**Remote control dancing toy robot**

**Who and why**
- Children want a robot that dances when told to. Parents want one that survives rough hands and costs little.

**What it does**
- Stands on two feet. Drives forward and back, turns both ways, and dances with legs, arms and head moving.
- Plays music and speech; eyes and chest light up.
- Obeys a hand-held remote with one key for each direction and one for the dance, from 6 m across a room.

**Targets**
- 200,000 a year.
- Robot at most 250 mm high and 180 mm wide, arms down.
- Robot and remote with cells: under 600 g.
- At least 0.15 m/s on a smooth floor.
- Survives 67 N pressed down on the head and a 0.45 N m twist of the head.
- A child will force the arms round. Nothing may break, and an arm should stay where it is put.

**Supply**
- Robot on 4.5 V. Robot and remote both take AA cells (IEC LR6, up to 14.5 by 50.5 mm), changed by the parent.

**Use and standards**
- Dry rooms, hard floors.
- EN 71-1: small parts stay on when a child pulls at them.
- EN IEC 62115: battery covers open only with a tool, and their screws stay with the cover.

**Cost**
- Shop price about 25 euros, so at most 8 euros at the factory gate, without cells.

**Maker**
- A plastics toy maker with its own moulding shop and hand assembly benches.
- At most two side cores in any mould.
- Assembly with screwdrivers, glue, solder and small hand presses. No adjusting of single robots.

**Design reasoning**

## What the child does to it

The worst load is the 67 N push on the head. It runs down the neck, through the torso and into two legs, so with the push in the middle each leg carries 33.5 N. The 0.45 N m twist enters at the neck and must end at something solid. The drive itself needs little: the robot weighs about 385 g with its cells.

## How many motors make a dance?

| Option | For | Against |
|---|---|---|
| One motor, crank and ratchet wheels | cheapest | cannot reverse and steer |
| Five motors: feet, arms, head | free choice of moves | three more motors of 17 g, three more gear trains and bridges |
| Two motors, one in each foot; a linkage moves the rest | steers, reverses and dances | moves are tied together |

The 8 euro aim decides for two. Driven alike, the feet roll; driven against each other, they swing the legs, and the legs work arms and head.

Three AA cells need 45 by 57 mm. A foot is 48 mm wide and full of drive, so the cells stand upright in the back of the torso.

## Keeping the soles flat

If the foot were fixed to the leg, a 10° swing would lift a toe roller 37 mm ahead of the ankle by 37 × sin 10° = 6.4 mm. So each leg is a parallelogram: the shin turns at hip and ankle, 57 mm apart, and an acetal link 11 mm ahead keeps the sole level. One 4 mm steel rod, 77.4 mm long, carries both links at the hips. The leg's notch stops on the tube round that rod at 10° each way.

The hip shaft is 8 mm, moulded on the inner leg shell. The foot's load acts 6.9 mm outside the bush: 33.5 N × 6.9 mm on a 47 mm³ section gives 5 MPa. A second bearing near the middle of the pelvis keeps the leg from splaying.

## The drive in a 48 mm foot

A size 130 motor lies across the foot. Two gear stages would need about 7.2:1 each, and a 72-tooth wheel of module 0.5 is 36 mm across, larger than the 26 mm tyre. Three stages, 10:34, 10:40 and 10:38, give 51.7:1.

- Speed: 7,000 / 51.7 = 135 rpm; π × 26 mm × 135 / 60 = 0.18 m/s.
- Torque: 0.7 mN m × 51.7 × 0.75 = 27 mN m rated, 105 stalled.
- Need: starting at 0.9 m/s² takes 0.385 kg × 0.9 / 2 × 13 mm = 2.3 mN m a wheel. What the dance asks is to be tested.
- Overload: each tyre carries about 1.45 N. At a friction of 1 it slips at 19 mN m, long before the motor stalls.
- Axle: under the head push a wheel takes 33.5 × 37 / 51 = 24 N, 5.9 mm outside its bearing. On 2 mm wire that is 180 MPa, below the roughly 300 MPa at which drawn wire yields. A push right over one foot doubles it to 360 MPa: the axle must grow to 2.5 mm (184 MPa), unless the heel roller, 0.3 mm off the floor, is shown to share the load.

The wheels sit 14 mm behind the ankles, so that the toe rollers carry about a quarter of the weight. With the centre of mass an estimated 12 mm ahead of the tyres and 86 mm up, the toes lift at 9.81 × 12 / 86 = 1.4 m/s². The controller therefore ramps up over 0.2 s and lets the motors coast. The rollers are soft, because their grip holds the heading while the legs swing.

## From hips to arms and head

A forked lever on each hip shaft reaches up into the torso. Its slot takes two things:

- The shoulder crank's pin, 9.5 mm from an axis 45 mm above the hip. A 10° hip swing gives asin(45 × sin 10° / 9.5) − 10° = 45° at the arm.
- A ball on the neck post's rocker, 30.5 mm up and 15.5 mm out. The head turns asin(30.5 × tan 10° / 15.5) = 20°.

The rocker sits in both forks, so one leg going forward sends the other back.

The twist turns the head until the legs meet their stops. It then puts 0.45 N m / 31 mm = 14.5 N square to each tapered rocker arm, which sees at most 11 MPa. With the head turned 20.3°, the fork feels 14.5 / cos 20.3° = 15.5 N and the stop 15.5 × 31 / 11 = 44 N.

## Arms that give way

With a rigid arm, 20 N at the fingertips, 59 mm out, would put 124 N on the crank pin. Instead the arm shells squeeze an O-ring on the crank. It should slip at about 60 mN m, which is 6.3 N at the pin with the legs upright and 11 N at full swing, and it holds a pose until 1 N acts at the fingertips, more than an arm weighs.

## What each piece is made of

Eight moulded gears a robot make 1.6 million a year, so cutting teeth is out. Shoes, soles, drives, levers and links serve left and right alike, which saves moulds.

| Pieces | Material | Process and what it asks |
|---|---|---|
| Head, torso, arm, leg and remote shells; doors, hip links, fingers | white ABS | injection moulded; 1.6 mm shell walls, draft |
| Shoes, soles, collar, crown plate, hand plates, ankle discs | black ABS | injection moulded; two side cores for the sole's ankle bores |
| Gears, wheels, levers, cranks, level links, gearcases, neck post | acetal | injection moulded; it slides well |
| Lenses | red PS | polished moulds |
| Tyres, rollers | TPE | injection moulded |
| Key mat | silicone | pressed |
| Emitter cap | PC, passes infrared | injection moulded |
| Grips, side discs | ABS | moulded, sprayed silver |
| Axles, link pins | C10C steel, nickel | cold headed from wire |
| Hip rod | C45 steel, nickel | cut from drawn wire |
| Contact plates | DC01 steel, nickel | stamped |
| Contact springs | 304 stainless steel, nickel | coiled |
| Boards | FR4 | etched, parts placed by machine |

Head, torso and arms part front from back. Legs part side from side, so that hip shaft and ankle pegs lie along the mould's opening.

Bought: motors, cells, speaker, lamps, receiver, switch, plugs, pins, O-rings and screws.

## Signals and leads

Infrared costs less than radio but needs a clear view, so the 38 kHz receiver sits under the crown lens, 210 mm up. The remote runs on two AA cells. The main board stands behind the chest lens, and every lead that reaches it ends in a plug. Nine leads reach the head through the hollow neck post; a 1.2 mm slot down its back lets them in with their plugs on. A pair runs down each leg to its motor.

## Building it, and opening it again

1. Build the drive; set it in the sole with the rollers; screw on the shoe.
2. Close the leg over the ankle lugs; add hip link and lever.
3. Close the arms over their cranks, and the head round the neck post.
4. Lay legs, rod, head and arms in a nest, set the torso's front with its board on them, plug in the leads and screw on the back.

With the battery door and cells out, four screws open the torso again; two of them lie under the cells. Each battery door has one waisted screw that stays in it.

## Check against the brief

- **Moves, lights, sound:** linkage, eye lamps and speaker are drawn; controller, voice chip and chest lamp aren't in the model yet. Moves are timed without encoders, so the heading drifts. If the dance runs on past the leg stops, the robot turns. To be tested.
- **Size:** met; 220 mm high of 250, 160 mm over the forearms of 180.
- **Mass:** about 470 g of 600 by estimate (robot 315, remote 40, cells 115); to be weighed.
- **Speed:** met by calculation, 0.18 m/s against 0.15.
- **67 N on the head:** not shown yet. Held for long, a thinner neck shelf on two ribs would take only about 55 N, and gear plates 1.8 mm thick about 60 N. A third rib and 0.5 mm more thickness raise the shelf's section modulus at the wall from 55 to 77 mm³, which gives 55 N × 77 / 55 = 77 N. The gear plates are 2.2 mm thick, which gives at least 60 N × 2.2 / 1.8 = 73 N; at the motor and the screws they stay at 1.8 mm, braced by the motor's sleeve and by the screw tabs. That is 9% to spare on an estimate, and a push over one foot doubles its load: the plates must be worked out for that, thin spots included, and thickened before the test, and the axles thickened too unless the heel rollers are shown to help.
- **0.45 N m twist:** rocker arms have ample margin, 11 MPa where acetal yields at about 60; the slotted neck post and the stops to be tested.
- **Forced arms:** slip torque to be tested. There is no hard stop: from about 130° the guard rubs on its socket, and further on the hand meets the ear lens. Nothing may break, so this stays open: the hand needs room to pass the lens, or the torso a firm stop.
- **Remote keys:** met; four for the directions, one for the dance.
- **6 m range:** to be tested.
- **Dry rooms, hard floors:** the soles clear a smooth floor by 1.5 mm; tile joints to be tried.
- **4.5 V, AA cells:** met; three cells give 4.5 V, and 15 mm a cell by 56.9 takes 14.5 by 50.5 with 4.8 left for the spring.
- **EN IEC 62115 covers:** tool needed and screws captive; to be tested.
- **EN 71-1 small parts:** hand plates and fingers are trapped, but eye lenses, ankle discs, chest lens, collar and grips rely on glue; to be tested.
- **200,000 a year:** moulding, stamping and heading suit it; bench hours not costed.
- **Side cores:** met, two at most.
- **Benches:** met; screwdrivers, glue, solder and small presses do it, and nothing is adjusted.
- **Cost:** not costed; pieces and bench hours must be priced against the 8 euros before release. Two motors, infrared, moulded gears and shared left and right pieces serve it.

design.py (build123d, millimetres) builds the pieces and their assembly, and ends with product, the parts list, where each made piece names the folder of its shop programs. Its other words: bodies: what moves as one, the first standing still; joins: how the copies of a body hold; joints: a tree, each at 0 in the pose drawn; flexible: thin and springy; stops: copies that meet at the end of a range; loops: pins that close a linkage; couples: gears, screws, belts and cables; rolls: how it runs on the floor; cables: drawn only; order: each copy with the way it comes from, and how far; show: about six seconds of the product at work; along: threaded on before the wire is fixed; beside: lies by the product; limbs: a latch, tab or flap that bends as part of its piece; yearly: how many are made in a year; spec: the ratings, loads, sizes and flows of such a product; drives: what moves each axis; tools: tool points with their payload. Part 1 of 3:

FILE: design.py
"""Dancing toy robot with its infrared remote. Each foot drives itself; the swing of the legs works the arms and the head."""

import functools
import math
from bisect import bisect
from itertools import accumulate

from build123d import *


# Axes
HEAD_Z, SHOULDER_Z, HIP_Z, ANKLE_Z = 176, 124, 79, 22  # above the floor
SHOULDER_X, LEG_X, FOOT_X = 31, 35.5, 33.5  # the arm's root, the leg's seam and the foot's middle
HIP_SWING = 10  # each way
LINK_AHEAD = 11  # the level link stands this far ahead of hip and ankle
CRANK_THROW, ROCKER_ARM, ROCKER_Z = 9.5, 15.5, 30.5  # shoulder crank; neck rocker and its height over the hips
SHOULDER_UP, SHIN = SHOULDER_Z - HIP_Z, HIP_Z - ANKLE_Z

# Mouldings and their screws
WALL, RIB, PLAY, DRAFT = 1.6, 1.2, 0.15, 0.7  # PLAY is on each side
FIT, LEAD_IN = 0.1, 0.3  # play on each side in the bearings of legs and arms; chamfer at the mouth of a bore
SCREW_D, SCREW_HEAD, PILOT, CLEAR = 2.3, 4.4, 1.85, 2.6  # tapping screw 2.3
BOSS, WELL, SEAT, SPIGOT, PILOT_DEEP = 4.8, 5, 1.5, 1, 7.5  # SEAT: floor under a screw's head
LIP, PEG, GLUE, SEAT_DEEP, DIMPLE = 1.2, 2.5, 0.06, 2.8, 0.5  # GLUE: what a glued peg is thinner than its hole
CORNER, ROOT = WALL / 2, WALL / 4  # inside radii: between walls and round tubes; at the roots of ribs and bosses
SHUT = 4  # draft wherever one half of a mould shuts on the other

# Head, about its own middle
HEAD_R, HEAD_CREASE, EAR_RING, HEAD_HALF = 36, (38, 26), (40.5, 25.5), 49
BROW, BROW_RISE = [(0, 10), (12, 10.5), (18.5, 12.5), (23, 19), (26.5, 28), (27.5, 40), (0, 46)], 1.2
NAPE = [(0, 17), (10, 17.5), (17, 19.5), (22, 23.5), (26.5, 30), (27.5, 40), (0, 46)]
CROWN = [(0, 26), (6, 26.4), (10.8, 28.3), (13.6, 32), (12.4, 39), (0, 44)]
CROWN_LIP, BLEND = (1.8, 0.4), 0.9  # width and height of the bead round the crown plate; radius of the brow's edge
EYE_X, EYE_Z, EYE_D, EYE_SEAT, EYE_SOCKET = 20.5, -5, 17, 28, 22.5
EYE_RELIEF = (3, 1.8)  # width and height of the window at the foot of each seat, which clears the lens's gate
MOUTH = [(0, -21.5), (3.8, -18), (-3.8, -18)]
EAR_D, EAR_TOP, EAR_FLANGE, EAR_DOTS = 38, 54, 45.7, 30
DOME_D, DOME_FOOT, DOME_TOP = 17, 34, 44
HEAD_SCREWS, HEAD_JOIN = [(x, z) for x in (-29, 29) for z in (-18, 16)], 11  # the bosses meet this far ahead of the seam
SPEAKER_Z, SPEAKER_Y = -5, 26
NECK_D, NECK_KEY = 12, (9, 7.5, -33, -30.5)  # the post, and its head: half width, half depth, bottom, top
NECK_SLOT = 1.2  # down the back of the post; the leads are laid in through it with their plugs on

# Torso, about the hip axis. Rows: height, left, right, front, back, fullness
CHEST = [(0, -36, 36, 25.5, 20, 2.7), (11, -37, 37, 26.5, 21, 2.7), (21, -38, 38, 27.8, 22, 2.7), (31, -40, 40, 28.5, 23, 2.7), (60.5, -39.5, 39.5, 28, 22.5, 2.7)]
CHEST_TOP = (24, 3.5, 2.4)
BELT_EDGE = [(0, 3), (8, 3.6), (14, 5.5), (20, 9), (25, 10.5)]
BELT_GROOVE, GROOVE = [(0, 6), (10, 7), (19, 11.5), (26, 15.5), (33, 17), (43, 17.3)], (1.6, 0.7)  # its lower edge; width and depth
BREAST, BREAST_RISE = [(0, 8.3), (9, 9.2), (19, 13.8), (26, 18.3), (35, 23), (33.3, 29), (33.8, 35), (32.3, 41), (28.5, 47), (23, 51), (27, 59), (28, 66)], 0.8
LENS, LENS_RISE = [(0, 11.8), (10, 13.4), (18, 18.3), (24, 25.2), (28, 29), (30.2, 33), (29, 39), (26, 44), (21.3, 46), (16.7, 45), (13.4, 41.8), (10.5, 36.3), (6.3, 32.6), (0, 31.5)], 2.4
LENS_DOTS, EYE_DOTS, DOT = 44, 16, (1.7, 0.25)  # rows of prism dots along the rims; a dot's size and depth
LENS_PEGS, CHEST_LAMP_Z, LENS_SUNK = [(21.5, 35), (-21.5, 35)], 22, 0.2
LENS_SLOT = 0.4  # the second peg's hole is so much longer each way, toward the first and away from it
COLLAR, COLLAR_SUNK = [(0, 46.5), (6, 47), (11, 48.4), (14.5, 51), (13, 55), (21, 59.5), (23, 66)], 0.6
COLLAR_PEGS = [(4.5, 52), (-4.5, 52)]
COLLAR_DOTS, BELLY_DOTS = [(16.5, 54.5), (18.7, 50.7)], [(20, -3.5)]
PELVIS_HALF, PELVIS_CORNER, PELVIS_BOTTOM, PELVIS_DEEP = 26.5, -10, -22, {1: 22, -1: 20}
APRON, APRON_RISE = (23.2, -8, -17.5), 0.6  # half its width, the height of its corners and of its lowest point
BELLY_PLATE, BELLY_RISE = [(0, -7.5), (10, -7.5), (14, -3.5), (14, 8)], 1.4
CREASE = [(34.2, 27.3), (38.6, 30.6), (38.6, 31.8), (34.2, 28.5)]  # in each flank
TORSO_SCREWS, TORSO_JOIN = [(x, z) for x in (-12, 12) for z in (-11.5, 48.6)], 9
NECK_SHELF, SHOULDER_RIBS = 46, (20, 29)  # bearings of post and cranks
SOCKET_FLOOR = SHOULDER_X - 0.2  # of the arm's socket, at the seam; it leans out from there
NECK_FLANGES = (NECK_SHELF + 1.5, 55.8)  # one stands on the shelf, the other takes a pull on the head
BAY_AT, BAY_CELLS = (0, 15.5, 26.7), (-15, 0, 15)  # middle of the battery bay's floor
SWITCH_X, SWITCH_Y, SWITCH_Z = -29.5, 11, 23  # middle of the switch's top
BOARD_SIZE, BOARD_Z, BOARD_Y, BOARD_T = (45, 30), 23.5, 15.8, 1.6  # its parts face the back, BOARD_Y ahead of the seam
BOARD_HOLES, BOARD_CORNER = [(18.5, 3), (-18.5, 3)], 5
SOCKETS = {"battery": (0, -12, 0, 2), "left motor": (-19.5, -5.5, -90, 2), "right motor": (19.5, -5.5, 90, 2), "remote": (7.5, 73, 0, 2), "speaker": (10, -6, 0, 2), "eyes": (1, -6, 0, 4), "receiver": (-9, -6, 0, 3)}  # middle of the pins, turn, ways
SOCKET_PITCH, SOCKET_HOLE, SOCKET_HIGH, PLUG_TOP = 2, 0.75, 6, 8  # JST PH

# Battery bays, for cells IEC LR6 (AA): 14.5 by 50.5 at most
CELL_D, CELL_L, CELL_PITCH, CELL_UP = 14.3, 50.3, 15, 7.25
CONTACT_T, CONTACT_HIGH, TERMINAL_W, TAG = 0.4, 11, 12, (3.2, 3.3, 1.15)
TAG_BARE = (5.2, 3.4)  # the remote's board has no copper opposite each tag
SPRING_D, SPRING_WIRE, SPRING_FITTED, SPRING_FREE = 5, 0.5, 5, 9
PIP_D, PIP_HIGH = 2.2, 0.8  # embossed in the plates: it reaches a cell's plus between the lips of the slot, or centres a spring
BAY_L, BAY_DEEP, DOOR_T = CELL_L + SPRING_FITTED + PIP_HIGH + 2 * CONTACT_T, 14.9, 1.6
DOOR_SCREW, TONGUE_W, DOOR_SLIDE = -BAY_L / 2 - 5, 5, 3.5
CAPTIVE_L, CAPTIVE_THREAD, CAPTIVE_NECK, CAPTIVE_HOLE = 11, 4.6, 1.6, 1.9  # the door's screw is driven through its hole once and stays in it (EN IEC 62115)
TOWER_D, TOWER_L = 5, 5  # under the door; it takes the whole thread of the undone screw

# Linkage
HIP_SHAFT, HIP_FLATS, HIP_END, BUSH_D, TUBE_D = 8, 5, 12, 11.2, 7
PINCH = 0.04  # the torso's screws squeeze each hip link by so much on each side
JOURNAL_D, JOURNAL_END, JOURNAL_RIB = 8, 1, 2  # the lever's hub runs in a rib at the middle of the pelvis, the leg's second bearing
ROD_D, ROD_L, ROD_SEAT = 4, 77.4, 7  # a steel rod through both tubes carries the level links; its seat ends so deep in each
LEVER_X, LEVER_T, LEVER_LONG, FORK, PRONG = 13.5, 3, 42, 4.3, 3.4  # inner face, thickness and length; the fork's slot and prongs
LEVER_WAIST = (3, 8, 22, 4)  # it passes the plugs: half its width, the heights where it begins and where it is narrowest, and its radius there
DRIVE_PIN, DRIVE_PIN_L, CRANK_D, CRANK_TIP, CRANK_END = 4, 5, 7, 2.8, 11.5  # CRANK_END: how far it reaches into the arm
CRANK_STOP = 48  # each way; beyond it the pin would leave the fork
FLANGE_D, FLANGE_T = 11, 1.8  # one flange keeps the crank in the torso, another keeps the arm on the crank
CLUTCH_X, CORD, SQUEEZE, GLAND = 5.2, 1.5, 0.2, 2  # O-ring 7 x 1.5: its place in the arm, its cord, and the width of its groove
HIP_PLATE = (22.7, 24.5)
LINK_X, LINK_T, LINK_CAP = 0.5, 2.5, 1.1  # the level link's top eye, outboard of the leg's seam; its cap keeps the rod in
LINK_GUIDE, LINK_PLAY = (-16, -8.5, -8), 0.25  # a rib in the outer shell keeps the eye on the rod: its front, back and height; the link's play against it
LINK_KNEE, LINK_EYE, LINK_W = -10, 4, 4.1  # from its knee it slants to an eye of that width in the foot's middle; its shank, fore and aft
EYE_PLAY = 0.08  # in each gauged eye; the eyes stand closer by as much, so that the link is taut when the torso is upright
LINK_PIN_D, LINK_PIN, LINK_HEAD = 3, 10.5, (5, 1)

# Left arm, about its root. Rows run up the arm, those of the guard outward
BALL_R, BALL_END = 12.5, 26
GUARD = [(2, -11.5, 11.5, 11, 11, 2.2), (9, -14, 15.3, 13.5, 13.5, 2.2), (16, -16, 18, 15.3, 15.3, 2.2), (28.5, -16.5, 19, 16, 16, 2.2)]
GUARD_EDGE = [(0, -3), (8, -3), (15, -4.5), (22, -8), (26, -3), (32, -1), (32, 25), (0, 25)]
GUARD_FACE, STEP = [(0, -1.4), (8, -1.4), (15.4, -2.9), (21.6, -5.8), (24.8, -1.8), (26.6, 4), (26.6, 25), (0, 25)], 0.4  # it stands a step over the guard's rim, as the panel does over the forearm
GUARD_DOTS = [(10, 1.2), (14.8, 0.2), (19.6, -1.6)]
FOREARM = [(-31, 21.5, 46.5, 12, 12, 2.4), (-20, 18.5, 48.7, 13.8, 13.8, 2.3), (-12, 17.5, 47.3, 13.6, 13.6, 2.2), (-5, 17, 42.7, 12.3, 12.3, 2.1), (0, 17, 37, 10, 10, 2), (5, 18, 28, 6, 6, 2)]
PANEL = [(24.5, -26.8), (56, -26.8), (56, 3), (40, 3), (23, -13), (22, -21)]
WEDGE = [(28, -22.8), (45.5, -23.5), (45.5, -15), (28, -20.8)]
HAND = [(-55, 28.5, 44.5, 10.5, 10.5, 2.5), (-42, 21, 45.5, 12, 12, 2.4), (-34, 23, 44.3, 10.8, 10.8, 2.3), (-27, 26, 42, 8.5, 8.5, 2.2)]
THUMB = ((24.2, -42), (20.8, -49.8))  # 2.5 clear of the thigh
THUMB_BALL = (3.3, 2.9, 3.6)  # its radii and length
HAND_FLAT, HAND_PLATE = 43, (-43, 16.5, 14, 4.5)  # the plate's middle, height, width and thickness
KNUCKLE, FINGER_DROOP, FINGER_PITCH, FINGER_TIPS = (38, -50.5), 32, 4.9, (14, 15.5, 14)
ARM_SCREWS = [(17, 3), (31.5, -38)]

# Left leg, about the hip axis in the seam. Rows: height, front, back, outer side, inner side, fullness
THIGH = [(-18, -13.5, 10, 9.5, 7, 2.6), (-12, -15.3, 11.5, 11.8, 8.3, 2.6), (-4, -16, 12, 12.8, 8.5, 2.6), (9.6, -16, 12, 12.8, 8.5, 2.6)]
KNEE = [(-31, -15.5, 13, 11.5, 15, 2.4), (-24, -17, 14, 13, 16.5, 2.4), (-17, -16.5, 13, 12.8, 14, 2.4), (-11, -14, 10, 9.5, 7, 2.4)]
SHIN_ROWS = [(-74, -26.5, 26, 23.9, 28.1, 2.6), (-60, -26.5, 26, 23.9, 28.1, 2.6), (-51, -25.7, 25, 22.2, 26.7, 2.6), (-44, -24, 23, 19.8, 25, 2.5), (-38, -22, 20, 17, 23, 2.4), (-32, -19.5, 17, 14.8, 19.8, 2.4), (-23, -14.5, 11.5, 10.5, 13.5, 2.4)]
ARCH = [(-34, -45.5), (-24, -46.3), (-17, -52.5), (-11, -63.3), (-5.7, -71), (5.2, -71), (10.2, -63.3), (15.6, -51.9), (22.2, -46), (34, -45.3)]  # the shell's lower edge, from the side
CUFF, CUFF_RISE = [(-34, -35), (-22, -38), (-10, -42), (5, -44), (34, -42)], 0.7
SLASHES, KNEE_CAP = [(-13, -41), (-10, -44.5)], (-3, -18)
LEG_SCREWS = [(-17.3, -38), (12.5, -37.5), (5, -11)]
NOTCH_BACK, NOTCH_HALF = 4.4 - LINK_AHEAD, TUBE_D / 2 + LINK_AHEAD * math.sin(math.radians(HIP_SWING))
NOTCH_OUT = 6.5  # where it ends in the outer shell
DISC_D, DISC_RING, DISC_PEG, ANKLE_D, LUG = 17, 9, 4, 7, (19.1, 21.2)  # the sole's lugs reach from, to

# Foot, about the floor under the ankle. Rows run from toe to heel
SOLE_Z, SOLE_TOP = 1.5, 2.7
SHOE = [(-48, -23.1, 23.1, 25.5, 0, 3.1), (-14, -23.4, 23.4, 26, 0, 3.5), (0, -23.5, 23.5, 26, 0, 3.6), (39, -23.3, 23.3, 26, 0, 3.7)]
TOE_END, HEEL_END = (25, 2, 2.2), (20, 2.8, 2.6)
WELT = (0.4, 4.2)  # how far it stands out, and its top
COWL_R, COWL_TOP, SHOE_WALL = 21.8, 34, 1.4
SADDLE = [(-7.5, 10), (7.5, 10), (15.5, 23), (17.5, 50), (-17.5, 50), (-15.5, 23)]  # the shoe is open under the shin; the upper edges lean for the shut-off
ROLLER_D, ROLLER_W, ROLLERS = 8, 6, [(-37, 4), (30, 4.3)]  # the heel roller stands clear, so that the tyre bears the weight
FOOT_SCREW_X, FOOT_SEAT, CASE_TAB, PILOTS_TOP = 10.5, 3.8, (5.3, 8.8), 18
SOLE_RIB, RIB_TOP = [(13.2, -36), (18.4, -31.2), (20, -26), (20, 22), (18.2, 27), (13.2, 29.5)], 9.5  # from the toe's screw past the lug to the heel's
LEAD_GRIP = (-17.7, -9, 11.5)  # floor of the slot that grips the motor's leads

# Drive of a foot
MODULE, SHIFT, BACKLASH = 0.5, 0.35, 0.08
STAGES = [(10, 34), (10, 40), (10, 38)]  # pinion, wheel
CENTRES = [MODULE * (a + b) / 2 + 0.05 for a, b in STAGES]
RATIO = math.prod(b / a for a, b in STAGES)
PLANES = [(10.4, 12.4), (13.1, 15.1), (10, 12.5)]  # where each stage's wheel lies, along x
DISH, GATE_RING, END_PLAY = 0.7, 4.5, 0.15  # each wheel's three pin gates lie on a ring in a dish, clear of all running faces
PINION_X, PINION_HUB = (10, 12.9, 17.7), 4.2  # its teeth from, to, and the end of its hub; the first gear passes the hub
PLATE_X, COVER_X = (7.5, 9.3), (13.4, 14.6, 15.5, 16.7)  # inside and outside of the cover, then of its dome
PLATE_MORE = 0.4  # clear of the motor the gear plate is so much thicker, against a long push on the head
TYRE_D, RIM_D, WHEEL_W, PIN_D, BORE = 26, 21, 10, 2, 2.15
TIGHT, PINION_TIGHT, STRETCH = 0.06, 0.04, 0.8  # what a gauged bore is smaller than its pin, the pinion's hub than the motor shaft, and the tyre than its rim
AXLE_FROM, AXLE_L, AXLE_COLLAR = -2.2, 20, (3.6, 0.6)  # the gear is pressed against the collar, the wheel until the axle bottoms in it
MOTOR_AT, WHEEL_AT = Vector(-21, 11.5), Vector(14, TYRE_D / 2)  # y, z; so far back that the toe rollers carry nearly a quarter of the weight
FIRST_AT = MOTOR_AT + Vector(CENTRES[0], 0).rotate(Axis.Z, 10)
SPAN = (WHEEL_AT - FIRST_AT).length
SECOND_AT = FIRST_AT + (WHEEL_AT - FIRST_AT).rotate(Axis.Z, math.degrees(math.acos((CENTRES[1] ** 2 + SPAN**2 - CENTRES[2] ** 2) / (2 * CENTRES[1] * SPAN)))) * CENTRES[1] / SPAN
MOTOR, FIRST, SECOND, WHEEL = ((v.X, v.Y) for v in (MOTOR_AT, FIRST_AT, SECOND_AT, WHEEL_AT))
CASE_SCREWS, CASE_POST = [(-28.4, 10.5), (11.5, 26.7)], 4.3  # the posts find the cover before the pins do
POST_PLAY, POST_SLOT = 0.12, 0.25  # round each post; the front one's pocket is so much longer each way along their line, and only clocks the cover

# Remote, about the middle of its lower end. Rows as for the torso
HANDLE = [(0, -21.5, 21.5, 13, 16, 3.2), (20, -22, 22, 13.5, 16, 3.2), (42, -19.8, 19.8, 13, 16, 3.2), (58, -19.5, 19.5, 12.5, 15.5, 3.2)]
KEY_HEAD = [(48.5, -28, 28, 15, 16.2, 2.9), (92.5, -28, 28, 15, 16.2, 2.9)]
KEY_PANEL, KEY_RISE = (23, 13.5), 1.2
KEYS_Z, ROUND_KEY, PILOT_LAMP_Z = 68, (39.5, 9.5), 83.5
SIDE_KEY = [(9.5, 10), (17, 6.3), (20.3, 0)]  # its upper edge, an arc from the corner to the tip
UP_KEY, KEYS_MIDDLE = [(7.5, 2.5), (5.5, 11)], 5.2  # its corners; the radius that is left free between the keys
ARROW, ARROW_SUNK, ARROWS_OUT = [(1, -2.1), (1, 0), (2.1, 0), (0, 2.1)], 0.3, (8.1, 14.3)  # on the up and down keys, and on the side keys
KEY_SWITCHES = [(14, KEYS_Z), (-14, KEYS_Z), (0, KEYS_Z + 8), (0, KEYS_Z - 8), (0, ROUND_KEY[0])]
GRIP_EDGE, GRIP_RIBS, GRIP_PEGS = [(30, 4), (16, 5.5), (11, 11), (9, 21), (10.5, 34), (15.5, 44), (22, 48), (30, 48)], (13, 21.5, 30, 38), [(14, 17), (14.5, 34)]
REMOTE_BAY_AT, REMOTE_CELLS = (0, 1.5, 33), (-7.5, 7.5)
REMOTE_BOARD_Y, MAT = 4, (9.2, 10.1)  # ahead of the seam
REMOTE_SCREWS, REMOTE_BOARD_SCREWS, REMOTE_BOARD_POST = [(7.5, 15), (-7.5, 15)], [(15, 81), (-15, 81)], (0, 49)
SIDE_DISC, CAP = (22.5, 8.3, 28, 7, 30), [(86.5, 17, 7.8), (93, 14, 6), (96, 9.5, 4), (97.5, 4, 1.7)]
SURROUND = [(0, 21), (12.6, 21), (8.3, 27.9), (0, 27.9)]  # the boss round each side disc
EMITTER_Z = 81.1  # where its leads pass through the board
REMOTE_AT = (122, 0, 0)

# Bought parts
MOTOR_D, MOTOR_FLATS, MOTOR_BODY, MOTOR_CAP, MOTOR_BOSS, MOTOR_SHAFT_L = 20.1, 15.1, 25, 5, 6.1, 9  # size 130
MOTOR_TAG = (6.6, 3, 1.2)  # from the axis, long, and high once it is bent over
MOTOR_RPM, MOTOR_RATED, MOTOR_STALL, GEAR_YIELD = 7000, 0.0007, 0.0027, 0.75  # at 4.5 V, under load; N m
SPEAKER_D, SPEAKER_H, SPEAKER_RIM, SPEAKER_RIM_H = 28, 5, 2, 0.6
SPEAKER_TRAY, SPEAKER_FLOOR, SPEAKER_CUP, SPEAKER_VENT = 2.6, 22, 13.5, 2.2
SPEAKER_PAD = (SPEAKER_CUP / 10, -(SPEAKER_FLOOR + SPEAKER_CUP) / 4, -SPEAKER_TRAY - 1.3)
LAMP_D = 5
SWITCH_L, SWITCH_W, SWITCH_H, SWITCH_TRAVEL, SWITCH_PITCH = 12.7, 6.9, 8, 4, 4.7
SWITCH_LEVER = (4, 3, 4)  # along the travel, across it, and high
RECEIVER, LEAD_PITCH, LEAD_LONG, LEAD_HOLE = (6, 3.2, 6.5), 2.54, 4, 0.9


FACE_ON, SIDE_ON = Plane.XZ, Plane.YZ  # sketches in x, z that rise to the front; in y, z that rise to the left side
FRONT, BACK, OUTER, INNER = 1, -1, 1, -1


def slope(degrees):
    return math.tan(math.radians(degrees))


def both(spots):
    """The spots and their mirror images."""
    return [(way * u, v) for u, v in spots for way in (1, -1)]


def whole(half):
    """A symmetric outline from its right half, which runs upward."""
    return [*half, *((-u, v) for u, v in half[::-1] if u)]


def spread(outline, by):
    """A counter-clockwise outline, moved outward."""
    moved = []
    for before, here, after in zip(outline[-1:] + outline[:-1], outline, outline[1:] + outline[:1]):
        a, b = (Vector(here) - Vector(before)).normalized(), (Vector(after) - Vector(here)).normalized()
        out = Vector(a.Y + b.Y, -a.X - b.X) / max(1 + a.dot(b), 0.5)
        moved.append((here[0] + by * out.X, here[1] + by * out.Y))
    return moved


def prism(plane, outline, start, end, draft=DRAFT, smooth=False, corner=0):
    """The outline, true at start, drawn along the plane's normal to end and narrowing by the draft."""
    wires = []
    for level, points in ((start, outline), (end, spread(outline, -abs(end - start) * slope(draft)))):
        points = [plane.from_local_coords((u, v, level)) for u, v in points]
        if smooth:
            steps = [0, *accumulate(math.dist(a, b) for a, b in zip(outline, outline[1:] + outline[:1]))]
            wires.append(Wire([Edge.make_spline(points, periodic=True, parameters=steps)]))
        else:
            face = Face(Wire.make_polygon(points))
            wires.append((face.fillet_2d(corner, face.vertices()) if corner else face).outer_wire())
    return Solid.make_loft(wires, ruled=True)


def block(plane, u0, u1, v0, v1, start, end, draft=DRAFT, corner=0):
    (u0, u1), (v0, v1) = sorted((u0, u1)), sorted((v0, v1))
    return prism(plane, [(u0, v0), (u1, v0), (u1, v1), (u0, v1)], start, end, draft, corner=corner)


def pins(plane, spots, start, end, d, draft=DRAFT):
    """Round pins along the plane's normal, d across at their end and thicker toward their start."""
    long, way = abs(end - start), plane.z_dir * math.copysign(1, end - start)
    bases = [Plane(plane.from_local_coords((u, v, start)), x_dir=plane.x_dir + plane.y_dir * 0.3, z_dir=way) for u, v in spots]
    return [Solid.make_cone(d / 2 + long * slope(draft), d / 2, long, base) if draft else Solid.make_cylinder(d / 2, long, base) for base in bases]


def seats(plane, spots, mouth, floor, d):
    """Round seats that locate at their floor and open with draft toward their mouth."""
    top = floor + math.copysign(SEAT_DEEP, mouth - floor)
    return [*pins(plane, spots, top, floor, d, 0), *pins(plane, spots, mouth, top, d, 1.5)]


def bores(plane, spots, mouth, floor, d):
    """Parallel bores with a lead-in at their mouth."""
    r, deep, way = d / 2, abs(floor - mouth), plane.z_dir * math.copysign(1, floor - mouth)
    profile = [(0, -0.1), (r + LEAD_IN + 0.1, -0.1), (r, LEAD_IN), (r, deep), (0, deep)]
    return [turned(profile, Axis(plane.from_local_coords((u, v, mouth)), way)) for u, v in spots]


def half_space(plane, side, level=0):
    return Solid.make_box(400, 400, 200, Plane(plane.from_local_coords((-200, -200, level - 200 * (side < 0))), x_dir=plane.x_dir, z_dir=plane.z_dir))


def common(first, *others):
    """What the shapes share."""
    with BuildPart() as shared:
        add(first)
        for other in others:
            add(other, mode=Mode.INTERSECT)
    return shared.part


def section(x, y0, y1, high, full):
    """Half an outline across X, from y1 over its crest to y0, leaning in for draft and running on past the parting. full: 2 an ellipse, 6 nearly square."""
    middle, half, count = (y0 + y1) / 2, (y1 - y0) / 2, 12
    lean = min(slope(2) * abs(high), 0.3 * half)
    turns = [k * math.pi / 400 for k in range(401)]
    rise = [abs(math.sin(t)) ** (2 / full) if 0 < k < 400 else 0 for k, t in enumerate(turns)]
    fine = [Vector(x, middle + (half - lean * r) * math.copysign(abs(math.cos(t)) ** (2 / full), math.cos(t)), high * r) for t, r in zip(turns, rise)]
    run = [0, *accumulate((b - a).length for a, b in zip(fine, fine[1:]))]
    step, points, ways = run[-1] / count, [], []
    for k in range(count + 1):
        i = min(bisect(run, k * step) - 1, 399)
        ways.append((fine[i + 1] - fine[i]).normalized() * step)
        points.append(fine[i] + ways[-1] * (k - run[i] / step))
    points, ways = [points[0] - ways[0], *points, points[-1] + ways[-1]], [ways[0], *ways, ways[-1]]
    return Wire([Edge.make_spline(points, ways, parameters=list(range(count + 3)), scale=False), Edge.make_line(points[-1], points[0])])


def rounded(row, depth, across, upward):
    """Rows that close an end over depth; across and upward say how full it is, as for a section."""
    x, y0, y1, high, full = row
    middle, rows = (y0 + y1) / 2, []
    for size in (0.1, 0.2, 0.3, 0.4, 0.5, 0.6, 0.7, 0.8, 0.87, 0.93, 0.97, 0.99, 1):
        left = (1 - size ** min(across, upward)) ** (1 / min(across, upward))
        wide, tall = ((1 - left**power) ** (1 / power) for power in (across, upward))
        rows.append((x + depth * (1 - left), middle + (y0 - middle) * wide, middle + (y1 - middle) * wide, high * tall, full))
    return rows


def even(rows, count=22):
    """Rows at even steps, on curves that pass through the given ones and never overshoot them."""
    steps = [math.hypot(b[0] - a[0], max(abs(v - u) for u, v in zip(a[1:4], b[1:4]))) for a, b in zip(rows, rows[1:])]
    rates = [[(v - u) / h for u, v in zip(a, b)] for a, b, h in zip(rows, rows[1:], steps)]
    slopes = [rates[0], *([2 * p * q / (p + q) if p * q > 0 else 0 for p, q in zip(a, b)] for a, b in zip(rates, rates[1:])), rates[-1]]
    out = []
    for i in range(count):
        s, k = i * sum(steps) / (count - 1), 0
        while k < len(steps) - 1 and s > steps[k]:
            s, k = s - steps[k], k + 1
        t, h = s / steps[k], steps[k]
        out.append([(1 + 2 * t) * (1 - t) ** 2 * a + t * (1 - t) ** 2 * h * p + t * t * (3 - 2 * t) * b + t * t * (t - 1) * h * q for a, b, p, q in zip(rows[k], rows[k + 1], slopes[k], slopes[k + 1])])
    return out


def body(rows, plane, along, side, inset=0, start=None, end=None):
    """One half of a smooth solid, lofted through rows along the plane's "u" or "v" and set in from its skin by inset.
    start, end: (depth, fullness across, fullness upward) rounds that end; None leaves it square."""
    rows = [(r[0], r[1], r[2], r[3] if side > 0 else r[4], r[5]) for r in rows]
    near = [(rows[max(k - 1, 0)], rows[min(k + 1, len(rows) - 1)]) for k in range(len(rows))]
    rows = [(r[0], *(r[i] + way * inset * math.hypot(1, (b[i] - a[i]) / (b[0] - a[0])) for i, way in ((1, 1), (2, -1), (3, -1))), r[4]) for r, (a, b) in zip(rows, near)]
    for way, how in ((1, start), (-1, end)):
        first, *rest = rows[::way]
        first = (first[0] + way * inset * (1 if how else -0.5), *first[1:])
        rows = ((rounded(first, way * max(how[0] - inset, 1), *how[1:]) if how else [first]) + rest)[::way]
    frame = plane if along == "u" else Plane(plane.origin, x_dir=plane.y_dir, z_dir=-plane.z_dir)
    way = side if along == "u" else -side
    skin = Solid.make_loft([frame * section(x, y0, y1, way * high, full) for x, y0, y1, high, full in even(rows)])
    return common(skin, half_space(plane, side))


def relief(skin, under, outline):
    """The layer between two skins, within an outline."""
    with BuildPart() as layer:
        add(outline)
        add(skin, mode=Mode.INTERSECT)
        add(under, mode=Mode.SUBTRACT)
    return layer.part


def dots(shape, spots, way):
    """Balls that sink prism dots into the shape's largest face, where it stands over the spots."""
    (d, deep), face = DOT, shape.faces().sort_by(SortBy.AREA)[-1]
    r = d**2 / (8 * deep) + deep / 2
    hits = [face.find_intersection_points(Axis(spot + way * 50, -way))[0] for spot in spots]
    return [Solid.make_sphere(r, Plane(at + normal * (r - deep), x_dir=normal, z_dir=normal.cross(Vector(1, 0.1, 0.2)))) for at, normal in hits]


def less(first, *others):
    """The first shape without the others."""
    with BuildPart() as rest:
        add(first)
        for other in others:
            add(other, mode=Mode.SUBTRACT)
    return rest.part


def rooted(room, features, radius=ROOT):
    """The room inside a half shell, less the ribs or bosses that stand in it, with their roots rounded."""
    with BuildPart() as standing:
        add(features)
    with BuildPart() as rest:
        add(room)
        add(standing.part, mode=Mode.SUBTRACT)
        roots = Compound([edge for edge in rest.edges(Select.NEW) if abs(edge.center().Y) > 0.1])
        fillet([edge for edge in rest.edges() if roots.distance_to(edge @ 0.5) < 0.001], radius)
    return rest.part


def turned(profile, axis=Axis.Z):
    """A body of revolution from points (radius, along the axis)."""
    with BuildPart() as solid:
        with BuildSketch(Plane(axis.position, x_dir=(side := Plane(axis.position, z_dir=axis.direction).x_dir.rotate(Axis((0, 0, 0), axis.direction), 37)), z_dir=side.cross(axis.direction))):
            with BuildLine():
                Polyline(profile, close=True)
            make_face()
        revolve(axis=axis)
    return solid.part


def pear(plane, big, r, small, small_r, start, end, draft=DRAFT):
    """Two circles and their tangents, drawn along the plane's normal."""
    line = Vector(small) - Vector(big)
    lean = math.degrees(math.acos((r - small_r) / line.length))
    ways = [line.normalized().rotate(Axis.Z, turn) for turn in (lean, 180, -lean, 0)]
    with BuildPart() as solid:
        with BuildSketch(plane.offset(start)):
            with BuildLine():
                wide = ThreePointArc(*(Vector(big) + way * r for way in ways[:3]))
                narrow = ThreePointArc(*(Vector(small) + ways[k] * small_r for k in (2, 3, 0)))
                Line(wide @ 1, narrow @ 0)
                Line(narrow @ 1, wide @ 0)
            make_face()
        extrude(amount=abs(end - start), dir=plane.z_dir * math.copysign(1, end - start), taper=draft)
    return solid.part


def oblong(plane, spot, play, start, end, d, draft=DRAFT):
    """A pin that is drawn out by play, a step in the plane, each way."""
    r = d / 2 + abs(end - start) * slope(draft)
    return pear(plane, Vector(spot) - Vector(play), r, Vector(spot) + Vector(play), r, start, end, draft)


def two_way(plane, u0, u1, v0, v1, reach, draft=1):
    """A block across the parting, drafted both ways."""
    with BuildPart() as solid:
        add([block(plane, u0, u1, v0, v1, 0, side * reach, draft) for side in (1, -1)])
    return solid.part


# A screwed joint of two shells: a boss on the side that the plane faces, whose nose is located in the end of a well on the other.


def bosses(plane, spots, join):
    return pins(plane, spots, 40, join - SPIGOT, BOSS)


def pilots(plane, spots, start, deep=PILOT_DEEP):
    return pins(plane, spots, start - math.copysign(0.5, deep), start + deep, PILOT - 2 * abs(deep) * slope(0.6), 0.6)


def well_tubes(plane, spots, join):
    return pins(plane, spots, -40, join, WELL + 2 * RIB)


def wells(plane, spots, join, spigot=SPIGOT):
    nose = pins(plane, spots, join + 1, join - spigot, BOSS + 0.15, 2) if spigot else []
    return [*pins(plane, spots, -45, join - spigot - SEAT, WELL), *pins(plane, spots, join + 0.5, join - spigot - SEAT - 1, CLEAR, 0), *nose]


def rebate(form):
    """The step in a front shell's rim."""
    return less(common(form(FRONT, WALL / 2 - 0.05), half_space(FACE_ON, -1, LIP + 0.15)), form(FRONT, WALL + 0.15))


def tongue(form):
    """The back shell's lip, which lies in that step."""
    return less(common(form(FRONT, WALL / 2 + 0.05), half_space(FACE_ON, -1, LIP)), form(FRONT, WALL - 0.1))


# Skins. With an inset, each gives the room inside its wall.


@functools.cache
def barrel(inset=0):
    """The head without its ear rings."""
    x, r = HEAD_CREASE
    with BuildPart() as form:
        with BuildSketch(Plane.XY):
            with BuildLine():
                ThreePointArc((-x, r - 1.1 * inset), (0, HEAD_R - inset), (x, r - 1.1 * inset))
                Polyline((x, r - 1.1 * inset), (x, 0), (-x, 0), (-x, r - 1.1 * inset))
            make_face()
        revolve(axis=Axis.X)
    return form.part.rotate(Axis.X, -60)


@functools.cache
def head_form(side, inset=0):
    (x, r), (ring_x, ring_r), end = HEAD_CREASE, EAR_RING, HEAD_HALF - inset
    crease = (x, r - 1.1 * inset)
    ring = [(ring_x, ring_r), (ring_x + 1, ring_r + 0.4)] if not inset else []
    with BuildPart() as form:
        with BuildSketch(Plane.XY) as profile:
            with BuildLine():
                ThreePointArc((-x, crease[1]), (0, HEAD_R - inset), crease)
                for way in (1, -1):
                    Polyline([(way * u, v) for u, v in (crease, *ring, (end - 0.5, ring_r - 0.2 - inset), (end + 1.5, 0), (0, 0))])
            make_face()
            fillet([v for v in profile.vertices() if abs(abs(v.X) - end + 0.5) < 0.01], 3.5 - inset)
        revolve(axis=Axis.X, revolution_arc=180)
    return form.part.rotate(Axis.X, 90 * side)


@functools.cache
def chest(side, inset=0):
    return body(CHEST, FACE_ON, "v", side, inset, end=CHEST_TOP)


def band(side, edge, top, draft=1):
    """What lies above a symmetric edge that rises away from the seam."""
    with BuildPart() as above:
        with BuildSketch(FACE_ON.offset(-side)):
            with BuildLine():
                line = Spline(whole(edge)[len(edge) :] + edge, tangents=[(1, 0), (1, 0)])
                Polyline(line @ 1, (50, edge[-1][1]), (50, top), (-50, top), (-50, edge[-1][1]), line @ 0)
            make_face()
        extrude(amount=40, dir=(0, -side, slope(draft)))
    return above.part


@functools.cache
def pelvis(side, inset=0):
    half, deep = PELVIS_HALF - inset, PELVIS_DEEP[side] - inset
    with BuildPart() as form:
        with BuildSketch(FACE_ON) as outline:
            with BuildLine():
                ThreePointArc((-half, PELVIS_CORNER + inset / 2), (0, PELVIS_BOTTOM + inset), (half, PELVIS_CORNER + inset / 2))
                Polyline((half, PELVIS_CORNER + inset / 2), (half, 19 + inset), (-half, 19 + inset), (-half, PELVIS_CORNER + inset / 2))
            make_face()
            fillet([v for v in outline.vertices() if v.Y < 0], (6 if side == FRONT else 7.5) - inset)
        extrude(amount=30, dir=(0, -side, 0), taper=1)
        with Locations((0, side * (110 - inset - deep), 2)):
            Sphere(110 - inset, mode=Mode.INTERSECT)
        belly = form.faces().filter_by(GeomType.SPHERE)[0]
        fillet([e for e in belly.edges() if e.center().Z < 17], (3.5 if side == FRONT else 7) - inset)
    return form.part


@functools.cache
def torso_form(side, inset=0):
    edge = BELT_EDGE if side == FRONT else [(u, BELT_EDGE[-1][1]) for u, _ in BELT_EDGE]
    with BuildPart() as form:
        add(chest(side, inset))
        add(band(side, [(u, v + inset) for u, v in edge], 80), mode=Mode.INTERSECT)
        if inset >= WALL:
            fillet([e for e in form.edges() if abs(e.center().Y) > 1 and e.center().Z < BELT_GROOVE[-1][1]], CORNER)
        add(pelvis(side, inset))
    return form.part


@functools.cache
def guard(side, inset=0):
    return body(GUARD, FACE_ON, "u", side, inset, end=(7.5, 3.2, 3.2))


@functools.cache
def forearm(side, inset=0):
    return body(FOREARM, FACE_ON, "v", side, inset, start=(3.5, 5, 5))


@functools.cache
def arm_form(side, inset=0):
    r, (plate_z, plate_high, _, _) = BALL_R - inset, HAND_PLATE
    with BuildPart() as ball:
        with BuildSketch(Plane.XY):
            with BuildLine():
                Polyline((BALL_END - inset, 0), (inset, 0), (inset + 0.6, r), (BALL_END - BALL_R, r))
                RadiusArc((BALL_END - BALL_R, r), (BALL_END - inset, 0), r)
            make_face()
        revolve(axis=Axis.X, revolution_arc=180)
    with BuildPart() as form:
        add(guard(side, inset or STEP))
        add(prism(FACE_ON, spread(GUARD_EDGE, -inset), -side, 20 * side, 1.5), mode=Mode.INTERSECT)
        if not inset:
            add(common(guard(side), prism(FACE_ON, GUARD_FACE, -side, 20 * side, 1.5)))
            add(common(forearm(side, -STEP), prism(FACE_ON, PANEL, -side, 20 * side, 1.5, corner=2.5)))
        add(ball.part.rotate(Axis.X, 90 * side))
        add(forearm(side, inset))
        add(less(body(HAND, FACE_ON, "v", side, inset, start=(7, 2.6, 3)), block(FACE_ON, HAND_FLAT - inset - 0.2, 60, plate_z - plate_high / 2 - 0.4 - inset, plate_z + plate_high / 2 + 0.4 + inset, 14 * side, -side, 1)))
    return form.part


@functools.cache
def shin(side, inset=0):
    return body(SHIN_ROWS, SIDE_ON, "v", side, inset)


@functools.cache
def leg_form(side, inset=0):
    with BuildPart() as form:
        add(shin(side, inset))
        add(body(KNEE, SIDE_ON, "v", side, inset))
        add(body(THIGH, SIDE_ON, "v", side, inset, end=(10, 2.4, 2.2)))
    return form.part


def under(edge, side, draft):
    """What lies below a line seen from the side; the line sinks by the draft as it leaves the seam."""
    with BuildPart() as below:
        with BuildSketch(SIDE_ON.offset(-side)):
            with BuildLine():
                Spline(edge)
                Polyline(edge[-1], (edge[-1][0], -80), (edge[0][0], -80), edge[0])
            make_face()
        extrude(amount=36, dir=(side, 0, -slope(draft)))
    return below.part


@functools.cache
def shoe_form(inset=0):
    r = COWL_R - inset
    with BuildPart() as form:
        with BuildSketch(Plane.XZ):  # the cowl is round about the ankle, so that the gap under the shin stays shut
            with BuildLine():
                Polyline((0, ANKLE_Z + r), (0, SOLE_Z), (r + 0.4, SOLE_Z), (r, ANKLE_Z))
                RadiusArc((r, ANKLE_Z), (0, ANKLE_Z + r), -r)
            make_face()
        revolve(axis=Axis.Z)
        add(body(SHOE, Plane.XY.offset(SOLE_Z), "v", 1, inset, start=TOE_END, end=HEEL_END))
    return form.part


@functools.cache
def handle(side, inset=0):
    return body(HANDLE, FACE_ON, "v", side, inset, start=(9, 3.6, 4.5))


@functools.cache
def key_head(side, inset=0):
    return body(KEY_HEAD, FACE_ON, "v", side, inset, start=(19, 2.3, 4), end=(22, 2.6, 3.6))


@functools.cache
def remote_form(side, inset=0):
    with BuildPart() as form:
        add(handle(side, inset))
        add(key_head(side, inset))
        if inset == 0:
            add([common(turned(SURROUND, Axis((0, 0, KEYS_Z), (way, 0, 0))), half_space(FACE_ON, side)) for way in (1, -1)])
    return form.part


# Head

EYES = both([(EYE_X, EYE_Z)])
EYE_PLANES = [Plane((x, -EYE_SEAT, z), x_dir=(-x, 0, -2 * z), z_dir=(0, -1, 0)) for x, z in EYES]  # each lens's high side lies toward the brow


def eye_reliefs():
    wide, high = EYE_RELIEF
    return [block(plane, EYE_D / 2 - 0.6, EYE_D / 2 + 2, -wide / 2, wide / 2, -WALL - 0.2, high, SHUT) for plane in EYE_PLANES]


def crown_window(by=0):
    with BuildPart() as window:
        add([prism(FACE_ON, spread(whole(CROWN), by), 0, 40 * side, 1, smooth=True) for side in (FRONT, BACK)])
    return window.part


def head_openings():
    """Ears, crown and neck: each lies half in either shell."""
    ears = [pin for way in (1, -1) for pin in pins(SIDE_ON, [(0, 0)], way * 47, way * 58, EAR_D + 0.2, 0)]
    return [*ears, crown_window(), *pins(Plane.XY, [(0, 0)], -42, -28, NECK_D + 0.1, 0)]


@functools.cache
def head_room():
    """The room in the back shell, with rings behind the ear lenses and the pocket that keys the neck post; the front's is its mirror image."""
    ring = turned([(EAR_D / 2 - 0.5, EAR_FLANGE - 1.4), (26, EAR_FLANGE - 1.8), (26, EAR_FLANGE + 0.1), (EAR_D / 2 - 0.5, EAR_FLANGE - 0.3)], Axis.X)
    half, _, bottom, top = NECK_KEY
    pocket = less(block(FACE_ON, -half - 1.6, half + 1.6, -38, top + 1.6, -22, 1), block(FACE_ON, -half - 0.1, half + 0.1, bottom - 0.1, top + 0.1, 0.01, -23))
    return rooted(head_form(BACK, WALL), [ring, ring.mirror(Plane.YZ), pocket])


@functools.cache
def crown_bead():
    wide, high = CROWN_LIP
    return common(barrel(-BROW_RISE - high), prism(FACE_ON, spread(whole(CROWN), wide), 0, 40, 2, smooth=True))


def brow(side, outline):
    """The raised shield over the crown, with its blended edge and the bead round the crown plate."""
    with BuildPart() as shield:
        add(common(barrel(-BROW_RISE), prism(FACE_ON, whole(outline), 0, 40 * side, 2, smooth=True)))
        fillet([edge for edge in shield.edges() if abs(edge.center().Y) > 1], BLEND)
        add(crown_bead() if side == FRONT else crown_bead().mirror(FACE_ON))
    return shield.part


def make_head_front():
    room = rooted(head_room().mirror(FACE_ON), pins(FACE_ON, EYES, 40, EYE_SEAT - WALL, EYE_D + 2.6, 1), CORNER)  # the eyes' cups
    room = rooted(room, [*pins(FACE_ON, EYES, 30, EYE_SOCKET, 7.4), *bosses(FACE_ON, HEAD_SCREWS, HEAD_JOIN)])
    with BuildPart() as shell:
        add(head_form(FRONT))
        add(brow(FRONT, BROW))
        add(room, mode=Mode.SUBTRACT)
        add(rebate(head_form), mode=Mode.SUBTRACT)
        add(head_openings(), mode=Mode.SUBTRACT)
        add(seats(FACE_ON, EYES, 40, EYE_SEAT, EYE_D), mode=Mode.SUBTRACT)
        fillet(shell.edges(Select.LAST).filter_by_position(Axis.Y, -EYE_SEAT - 0.1, -EYE_SEAT + 0.1), LEAD_IN)
        add(eye_reliefs(), mode=Mode.SUBTRACT)
        add(seats(FACE_ON, EYES, 30, EYE_SOCKET, LAMP_D + GLUE), mode=Mode.SUBTRACT)
        add(prism(FACE_ON, MOUTH, 33, 26, 0, corner=0.4), mode=Mode.SUBTRACT)
        add(common(pilots(FACE_ON, HEAD_SCREWS, HEAD_JOIN - SPIGOT, 16), head_form(FRONT, WALL)), mode=Mode.SUBTRACT)
    return shell.part


def make_head_back():
    middle = [(0, SPEAKER_Z)]
    seat = less(pins(FACE_ON, middle, -40, -SPEAKER_Y + 2.5, SPEAKER_D + 2.8), pins(FACE_ON, middle, -20, -SPEAKER_Y, SPEAKER_D + 0.2), pins(FACE_ON, middle, -20, -41, SPEAKER_D - 3.4))
    tubes = well_tubes(FACE_ON, HEAD_SCREWS, HEAD_JOIN)
    with BuildPart() as shell:
        add(head_form(BACK))
        add(brow(BACK, NAPE))
        add(rooted(rooted(head_room(), seat), tubes, CORNER), mode=Mode.SUBTRACT)
        add(less(tubes, half_space(FACE_ON, BACK)))
        add(tongue(head_form))
        add(head_openings(), mode=Mode.SUBTRACT)
        add(wells(FACE_ON, HEAD_SCREWS, HEAD_JOIN), mode=Mode.SUBTRACT)
        with BuildSketch(FACE_ON.offset(-SPEAKER_Y - 0.5)):  # sound holes
            with Locations(*middle):
                Circle(1.5)
                for radius, count in ((4.9, 7), (9.8, 14)):
                    with PolarLocations(radius, count, 90):
                        Circle(1.5)
        extrude(amount=-12, mode=Mode.SUBTRACT)
    return shell.part


def make_crown_plate():
    with BuildPart() as plate:
        add(relief(barrel(-BROW_RISE - CROWN_LIP[1] - 0.1), barrel(0.6), crown_window(-0.12)))
        for way in (1, -1):  # wings under the shells' edges
            add(relief(barrel(WALL + 0.1), barrel(WALL + 1.3), block(Plane.XY, way * 11, way * 16.5, -4, 4, 28, 40, 0)))
            add(common(crown_window(-0.14), block(Plane.XY, way * 11, way * 16, -4, 4, 32.6, 35, 0)))
        add(common(pins(Plane.XY, [(0, 0)], 40, DOME_FOOT, DOME_D + 2.6), barrel(0)))
        add(pins(Plane.XY, [(0, 0)], 30, 42, DOME_D, 0), mode=Mode.SUBTRACT)
    return plate.part


def make_crown_lens():
    r, high = (DOME_D - GLUE) / 2, DOME_TOP - DOME_FOOT
    with BuildPart() as lens:
        with BuildSketch(Plane.XZ):
            with BuildLine():
                Polyline((r - RIB, SEAT_DEEP), (r - RIB + 0.1, -RIB), (r + 1.2, -RIB), (r + 1.15, 0), (r, 0), (r, SEAT_DEEP))
                TangentArc((0, high), (r, SEAT_DEEP), tangent=(1, 0))
                TangentArc((0, high - RIB), (r - RIB, SEAT_DEEP), tangent=(1, 0))
                Line((0, high), (0, high - RIB))
            make_face()
        revolve(axis=Axis.Z)
        add(common(block(Plane.XY, -3, 3, 0, RIB, 12, 0), Solid.make_sphere(r - 0.5, Plane((0, 0, high - r), z_dir=(0, 1, 0)))))  # the receiver is stuck to this rib
    return lens.part


def eye_body(inset):
    bulge, offset, high = 17, 4.6, 8.3  # the face leans with the head's curve
    r, grip = (EYE_D - GLUE) / 2 - inset, 0.1 - inset if inset else SEAT_DEEP
    return common(turned([(0, -inset), (r, -inset), (r, grip), (r - 0.25, 12), (0, 12)]), Solid.make_sphere(bulge - inset, Plane((offset, 0, high - bulge), z_dir=(0, 1, 0))))


def make_eye_lens():
    with BuildPart() as lens:
        add(eye_body(0))
        chamfer(lens.edges().group_by(Axis.Z)[0], LEAD_IN)
        ring = [tuple(spot.position)[:2] for spot in PolarLocations(EYE_D / 2 - 1.9, EYE_DOTS).local_locations]
        add(less(pins(Plane.XY, ring, 10, 2, DOT[0]), eye_body(DOT[1])), mode=Mode.SUBTRACT)
        add(eye_body(RIB), mode=Mode.SUBTRACT)
    return lens.part


def make_ear_lens():
    r, high, flange = EAR_D / 2, EAR_TOP - EAR_FLANGE, 1.3
    with BuildPart() as lens:
        with BuildSketch(Plane.XZ) as profile:
            with BuildLine():
                Polyline((r - 1.5, 3.6), (r - 1.4, 0), (r + 2, 0), (r + 2, flange), (r, flange), (r - 0.1, 4.6))
                TangentArc((0, high), (r - 0.1, 4.6), tangent=(1, 0))
                TangentArc((0, high - 1.4), (r - 1.5, 3.6), tangent=(1, 0))
                Line((0, high), (0, high - 1.4))
            make_face()
            fillet(profile.vertices().sort_by_distance((r, 4.6))[0], 1.5)
        revolve(axis=Axis.Z)
        ring = [tuple(spot.position)[:2] for spot in PolarLocations(r - 4, EAR_DOTS, 6).local_locations]
        add(less(pins(Plane.XY, ring, high, 4, DOT[0]), Pos(Z=-DOT[1]) * lens.part), mode=Mode.SUBTRACT)
    return lens.part

def make_neck_post():
    half, deep, bottom, top = NECK_KEY
    r, up, foot = NECK_D / 2, HEAD_Z - HIP_Z, ROCKER_Z - 3.8
    flanges = [point for z in NECK_FLANGES for point in ((r, z), (r + 1.6, z + 0.05), (r + 1.6, z + 1.5), (r, z + 1.55))]
    with BuildPart() as post:
        add(turned([(0, foot), (r - 0.4, foot), (r, foot + 0.4), *flanges, (r, up + top + 1.6), (r - 0.4, up + top + 2), (0, up + top + 2)]))
        add(two_way(FACE_ON, -half, half, up + bottom, up + top, deep))
        for way in (1, -1):  # the rocker's arms end in balls
            add(pins(SIDE_ON, [(0, ROCKER_Z)], way * (r - 1), way * ROCKER_ARM, 2.4, 10))
            add(Solid.make_sphere(DRIVE_PIN / 2, Plane((way * ROCKER_ARM, 0, ROCKER_Z), z_dir=(1, 0, 0))))
        add(neck_bore(), mode=Mode.SUBTRACT)
        add(block(FACE_ON, -NECK_SLOT / 2, NECK_SLOT / 2, foot - 1, up, -3, -deep - 1, -DRAFT), mode=Mode.SUBTRACT)
    return post.part


def neck_bore():
    return pins(Plane.XY, [(0, 0)], ROCKER_Z - 5, HEAD_Z - HIP_Z + NECK_KEY[3] + 4, 8, 0.6)[0]


# Battery bays, about the middle of their floor; they open to +y

TORSO_BAY, REMOTE_BAY = Location(BAY_AT), Location(REMOTE_BAY_AT, (0, 180, 0))
TORSO_PLATES = {1: [(-15, 1), (7.5, 2)], -1: [(-7.5, 2), (15, 1)]}  # at each end: middle, cells that it spans
REMOTE_PLATES = {1: [(0, 2)], -1: [(-7.5, 1), (7.5, 1)]}


def bay_block(cells, by, start, end, corner=0):
    """The bay's plan, larger by so much, drawn along y."""
    half = len(cells) * CELL_PITCH / 2 + by
    return block(FACE_ON, -half, half, -BAY_L / 2 - by, BAY_L / 2 + by, -start, -end, corner=corner)


def bay_box(cells, root):
    """The box as it stands out of the back, with the bridge for the door's tongues and the boss for its screw."""
    half = len(cells) * CELL_PITCH / 2
    with BuildPart() as box:
        add(bay_block(cells, WALL + 0.4, root, BAY_DEEP, 1.5))
        add(block(FACE_ON, -half, half, BAY_L / 2 + 0.2, BAY_L / 2 + WALL, -BAY_DEEP + 0.5, -BAY_DEEP - DOOR_T))
        add(pins(FACE_ON, [(0, DOOR_SCREW)], -4, TOWER_L - BAY_DEEP, BOSS))
        add(block(FACE_ON, -1, 1, DOOR_SCREW, -BAY_L / 2, -4, TOWER_L - BAY_DEEP))
    return box.part


def tower_pocket(by=0):
    """Where the door's tower slides, larger by so much."""
    r = TOWER_D / 2 + 0.3 + by
    return block(FACE_ON, -r, r, DOOR_SCREW - DOOR_SLIDE - r, DOOR_SCREW + r, TOWER_L + by - BAY_DEEP, -BAY_DEEP - 3, -DRAFT, corner=r - 0.3)


def bay_room(cells, plates):
    """Room for the cells, with a T-slot in which each contact plate is glued."""
    half, end = len(cells) * CELL_PITCH / 2 + 0.15, BAY_L / 2
    with BuildPart() as room:
        add(block(FACE_ON, -half, half, -end + 1.25, end - 1.25, -BAY_DEEP - 2, 0))
        fillet(room.faces().sort_by(Axis.Y)[0].edges().filter_by(Axis.Z), CORNER)
        add([block(FACE_ON, x - 0.6, x + 0.6, -end + 8, end - 8, 1, -4) for x in between(cells)], mode=Mode.SUBTRACT)
        fillet(room.edges(Select.NEW), ROOT)
        for way, row in plates.items():
            for x, count in row:
                wide = (TERMINAL_W + (count - 1) * CELL_PITCH) / 2
                add(block(FACE_ON, x - wide - 0.1, x + wide + 0.1, way * end, way * (end - CONTACT_T - 0.1), 0, -BAY_DEEP - 2, -DRAFT))
                add(block(FACE_ON, x - wide + 0.8, x + wide - 0.8, way * (end - 0.1), way * (end - 3), 0, -BAY_DEEP - 2, -DRAFT))
                if count == 1:
                    add(block(FACE_ON, x - TAG[0] / 2 - 0.2, x + TAG[0] / 2 + 0.2, way * end, way * (end - 1.2), -1, 2.5, 0))
        add(pilots(FACE_ON, [(0, DOOR_SCREW)], TOWER_L - BAY_DEEP, CAPTIVE_THREAD + 0.8))
    return room.part


def between(cells):
    return [(a + b) / 2 for a, b in zip(cells, cells[1:])]


def tongue_windows(cells, reach=7):
    return [block(Plane.XY, x - TONGUE_W / 2 - 0.2, x + TONGUE_W / 2 + 0.2, BAY_DEEP - 1.7, BAY_DEEP, BAY_L / 2 - 1.5, BAY_L / 2 + reach, 0) for x in between(cells)]


def door(cells):
    half, top, screw = len(cells) * CELL_PITCH / 2, BAY_DEEP + DOOR_T, [(0, DOOR_SCREW)]
    with BuildPart() as lid:
        with BuildSketch(FACE_ON.offset(-BAY_DEEP)):
            with Locations((0, -WALL / 2)):
                RectangleRounded(2 * (half + WALL), BAY_L + WALL, 1.5)
            with Locations((0, DOOR_SCREW + 2)):
                SlotCenterToCenter(4, 7.5, rotation=90)
        extrude(amount=-DOOR_T)
        fillet(lid.faces().sort_by(Axis.Y)[-1].edges(), 0.6)
        for z in (-16, -8, 0):  # finger ribs
            add(block(FACE_ON, -half + 4, half - 4, z - 2, z + 2, -top + 0.1, -top - 0.8, 25, corner=1.2))
        for way in (1, -1):
            add(block(FACE_ON, way * (half - 1.2), way * (half - 0.1), -20, 20, -BAY_DEEP - 0.1, -BAY_DEEP + 1.2))  # rails
        for x in between(cells):  # tongues
            add(block(FACE_ON, x - TONGUE_W / 2, x + TONGUE_W / 2, BAY_L / 2 - 4, BAY_L / 2 + WALL, -BAY_DEEP + 0.1, -BAY_DEEP + 1.5, 0))
            add(block(FACE_ON, x - TONGUE_W / 2, x + TONGUE_W / 2, BAY_L / 2 - 4, BAY_L / 2, -BAY_DEEP - 0.1, -BAY_DEEP + 1, 0))
        add(pins(FACE_ON, screw, -BAY_DEEP - 0.1, TOWER_L - BAY_DEEP, TOWER_D))
        add(pins(FACE_ON, screw, TOWER_L + 1 - BAY_DEEP, -BAY_DEEP, CLEAR), mode=Mode.SUBTRACT)
        add(bores(FACE_ON, screw, -top, 1 - BAY_DEEP, CAPTIVE_HOLE), mode=Mode.SUBTRACT)
    return lid.part


def make_battery_door():
    return door(BAY_CELLS)


def make_remote_door():
    return door(REMOTE_CELLS)


def contact_outline(count):
    """Corners (x, y, radius) of a contact plate; a single one has a solder tag."""
    half, (wide, long, _) = (TERMINAL_W + (count - 1) * CELL_PITCH) / 2, TAG
    tag = [(-wide / 2, 0, 0.3), (-wide / 2, -long, 0.6), (wide / 2, -long, 0.6), (wide / 2, 0, 0.3)] if count == 1 else []
    return [(-half, 0, 0.8), *tag, (half, 0, 0.8), (half, CONTACT_HIGH, 0.8), (-half, CONTACT_HIGH, 0.8)]


def pips(count):
    return [((k - (count - 1) / 2) * CELL_PITCH, CELL_UP) for k in range(count)]


def contact(count):
    corners = contact_outline(count)
    with BuildPart() as plate:
        with BuildSketch() as flat:
            Polygon([(x, y) for x, y, _ in corners], align=None)
            for x, y, radius in corners:
                fillet(flat.vertices().sort_by_distance((x, y))[0], radius)
            if count == 1:
                with Locations((0, TAG[2] - TAG[1])):
                    Circle(0.5, mode=Mode.SUBTRACT)
        extrude(amount=CONTACT_T)
        add(pins(Plane.XY, pips(count), CONTACT_T, CONTACT_T + PIP_HIGH, PIP_D, 45))
        add(pins(Plane.XY, pips(count), 0, PIP_HIGH, PIP_D, 45), mode=Mode.SUBTRACT)
    return plate.part


def make_terminal():
    return contact(1)


def make_bridge_contact():
    return contact(2)


def make_contact_spring():
    with BuildPart() as spring:
        with BuildSketch():
            Circle(SPRING_D / 2)
            Circle(SPRING_D / 2 - SPRING_WIRE, mode=Mode.SUBTRACT)
        extrude(amount=SPRING_FITTED)
    return spring.part


# Torso

BOARD_SCREWS = [(x, BOARD_Z + z) for x, z in BOARD_HOLES]


def torso_openings():
    """Neck, shoulders, hip links and the motor leads' notches: they open into the seam."""
    cuts = pins(Plane.XY, [(0, 0)], 55, 66, NECK_D + 2 * PLAY, 0)
    for way in (1, -1):
        socket = turned([(0, SHOULDER_X - 1), (BALL_R + 0.35, SHOULDER_X - 1), (BALL_R + 0.5, SHOULDER_X + 2), (BALL_R + 3, SHOULDER_X + 11), (0, SHOULDER_X + 11)], Axis((0, 0, SHOULDER_UP), (way, 0, 0)))
        cuts.append(common(socket, two_way(FACE_ON, way * SOCKET_FLOOR, way * 50, 25, 65, 20, SHUT)))
        cuts.append(pear(SIDE_ON, (0, 0), BUSH_D / 2 - PINCH, (-LINK_AHEAD, 0), TUBE_D / 2 - PINCH, way * 24, way * 30, 0))
        cuts.append(block(FACE_ON, way * 30, way * 34, 8, 13.5, 0, -5.5, SHUT))
        cuts.append(block(FACE_ON, way * 30, way * 34, 8, 13.5, 0, LIP + 0.2, SHUT))
    return cuts
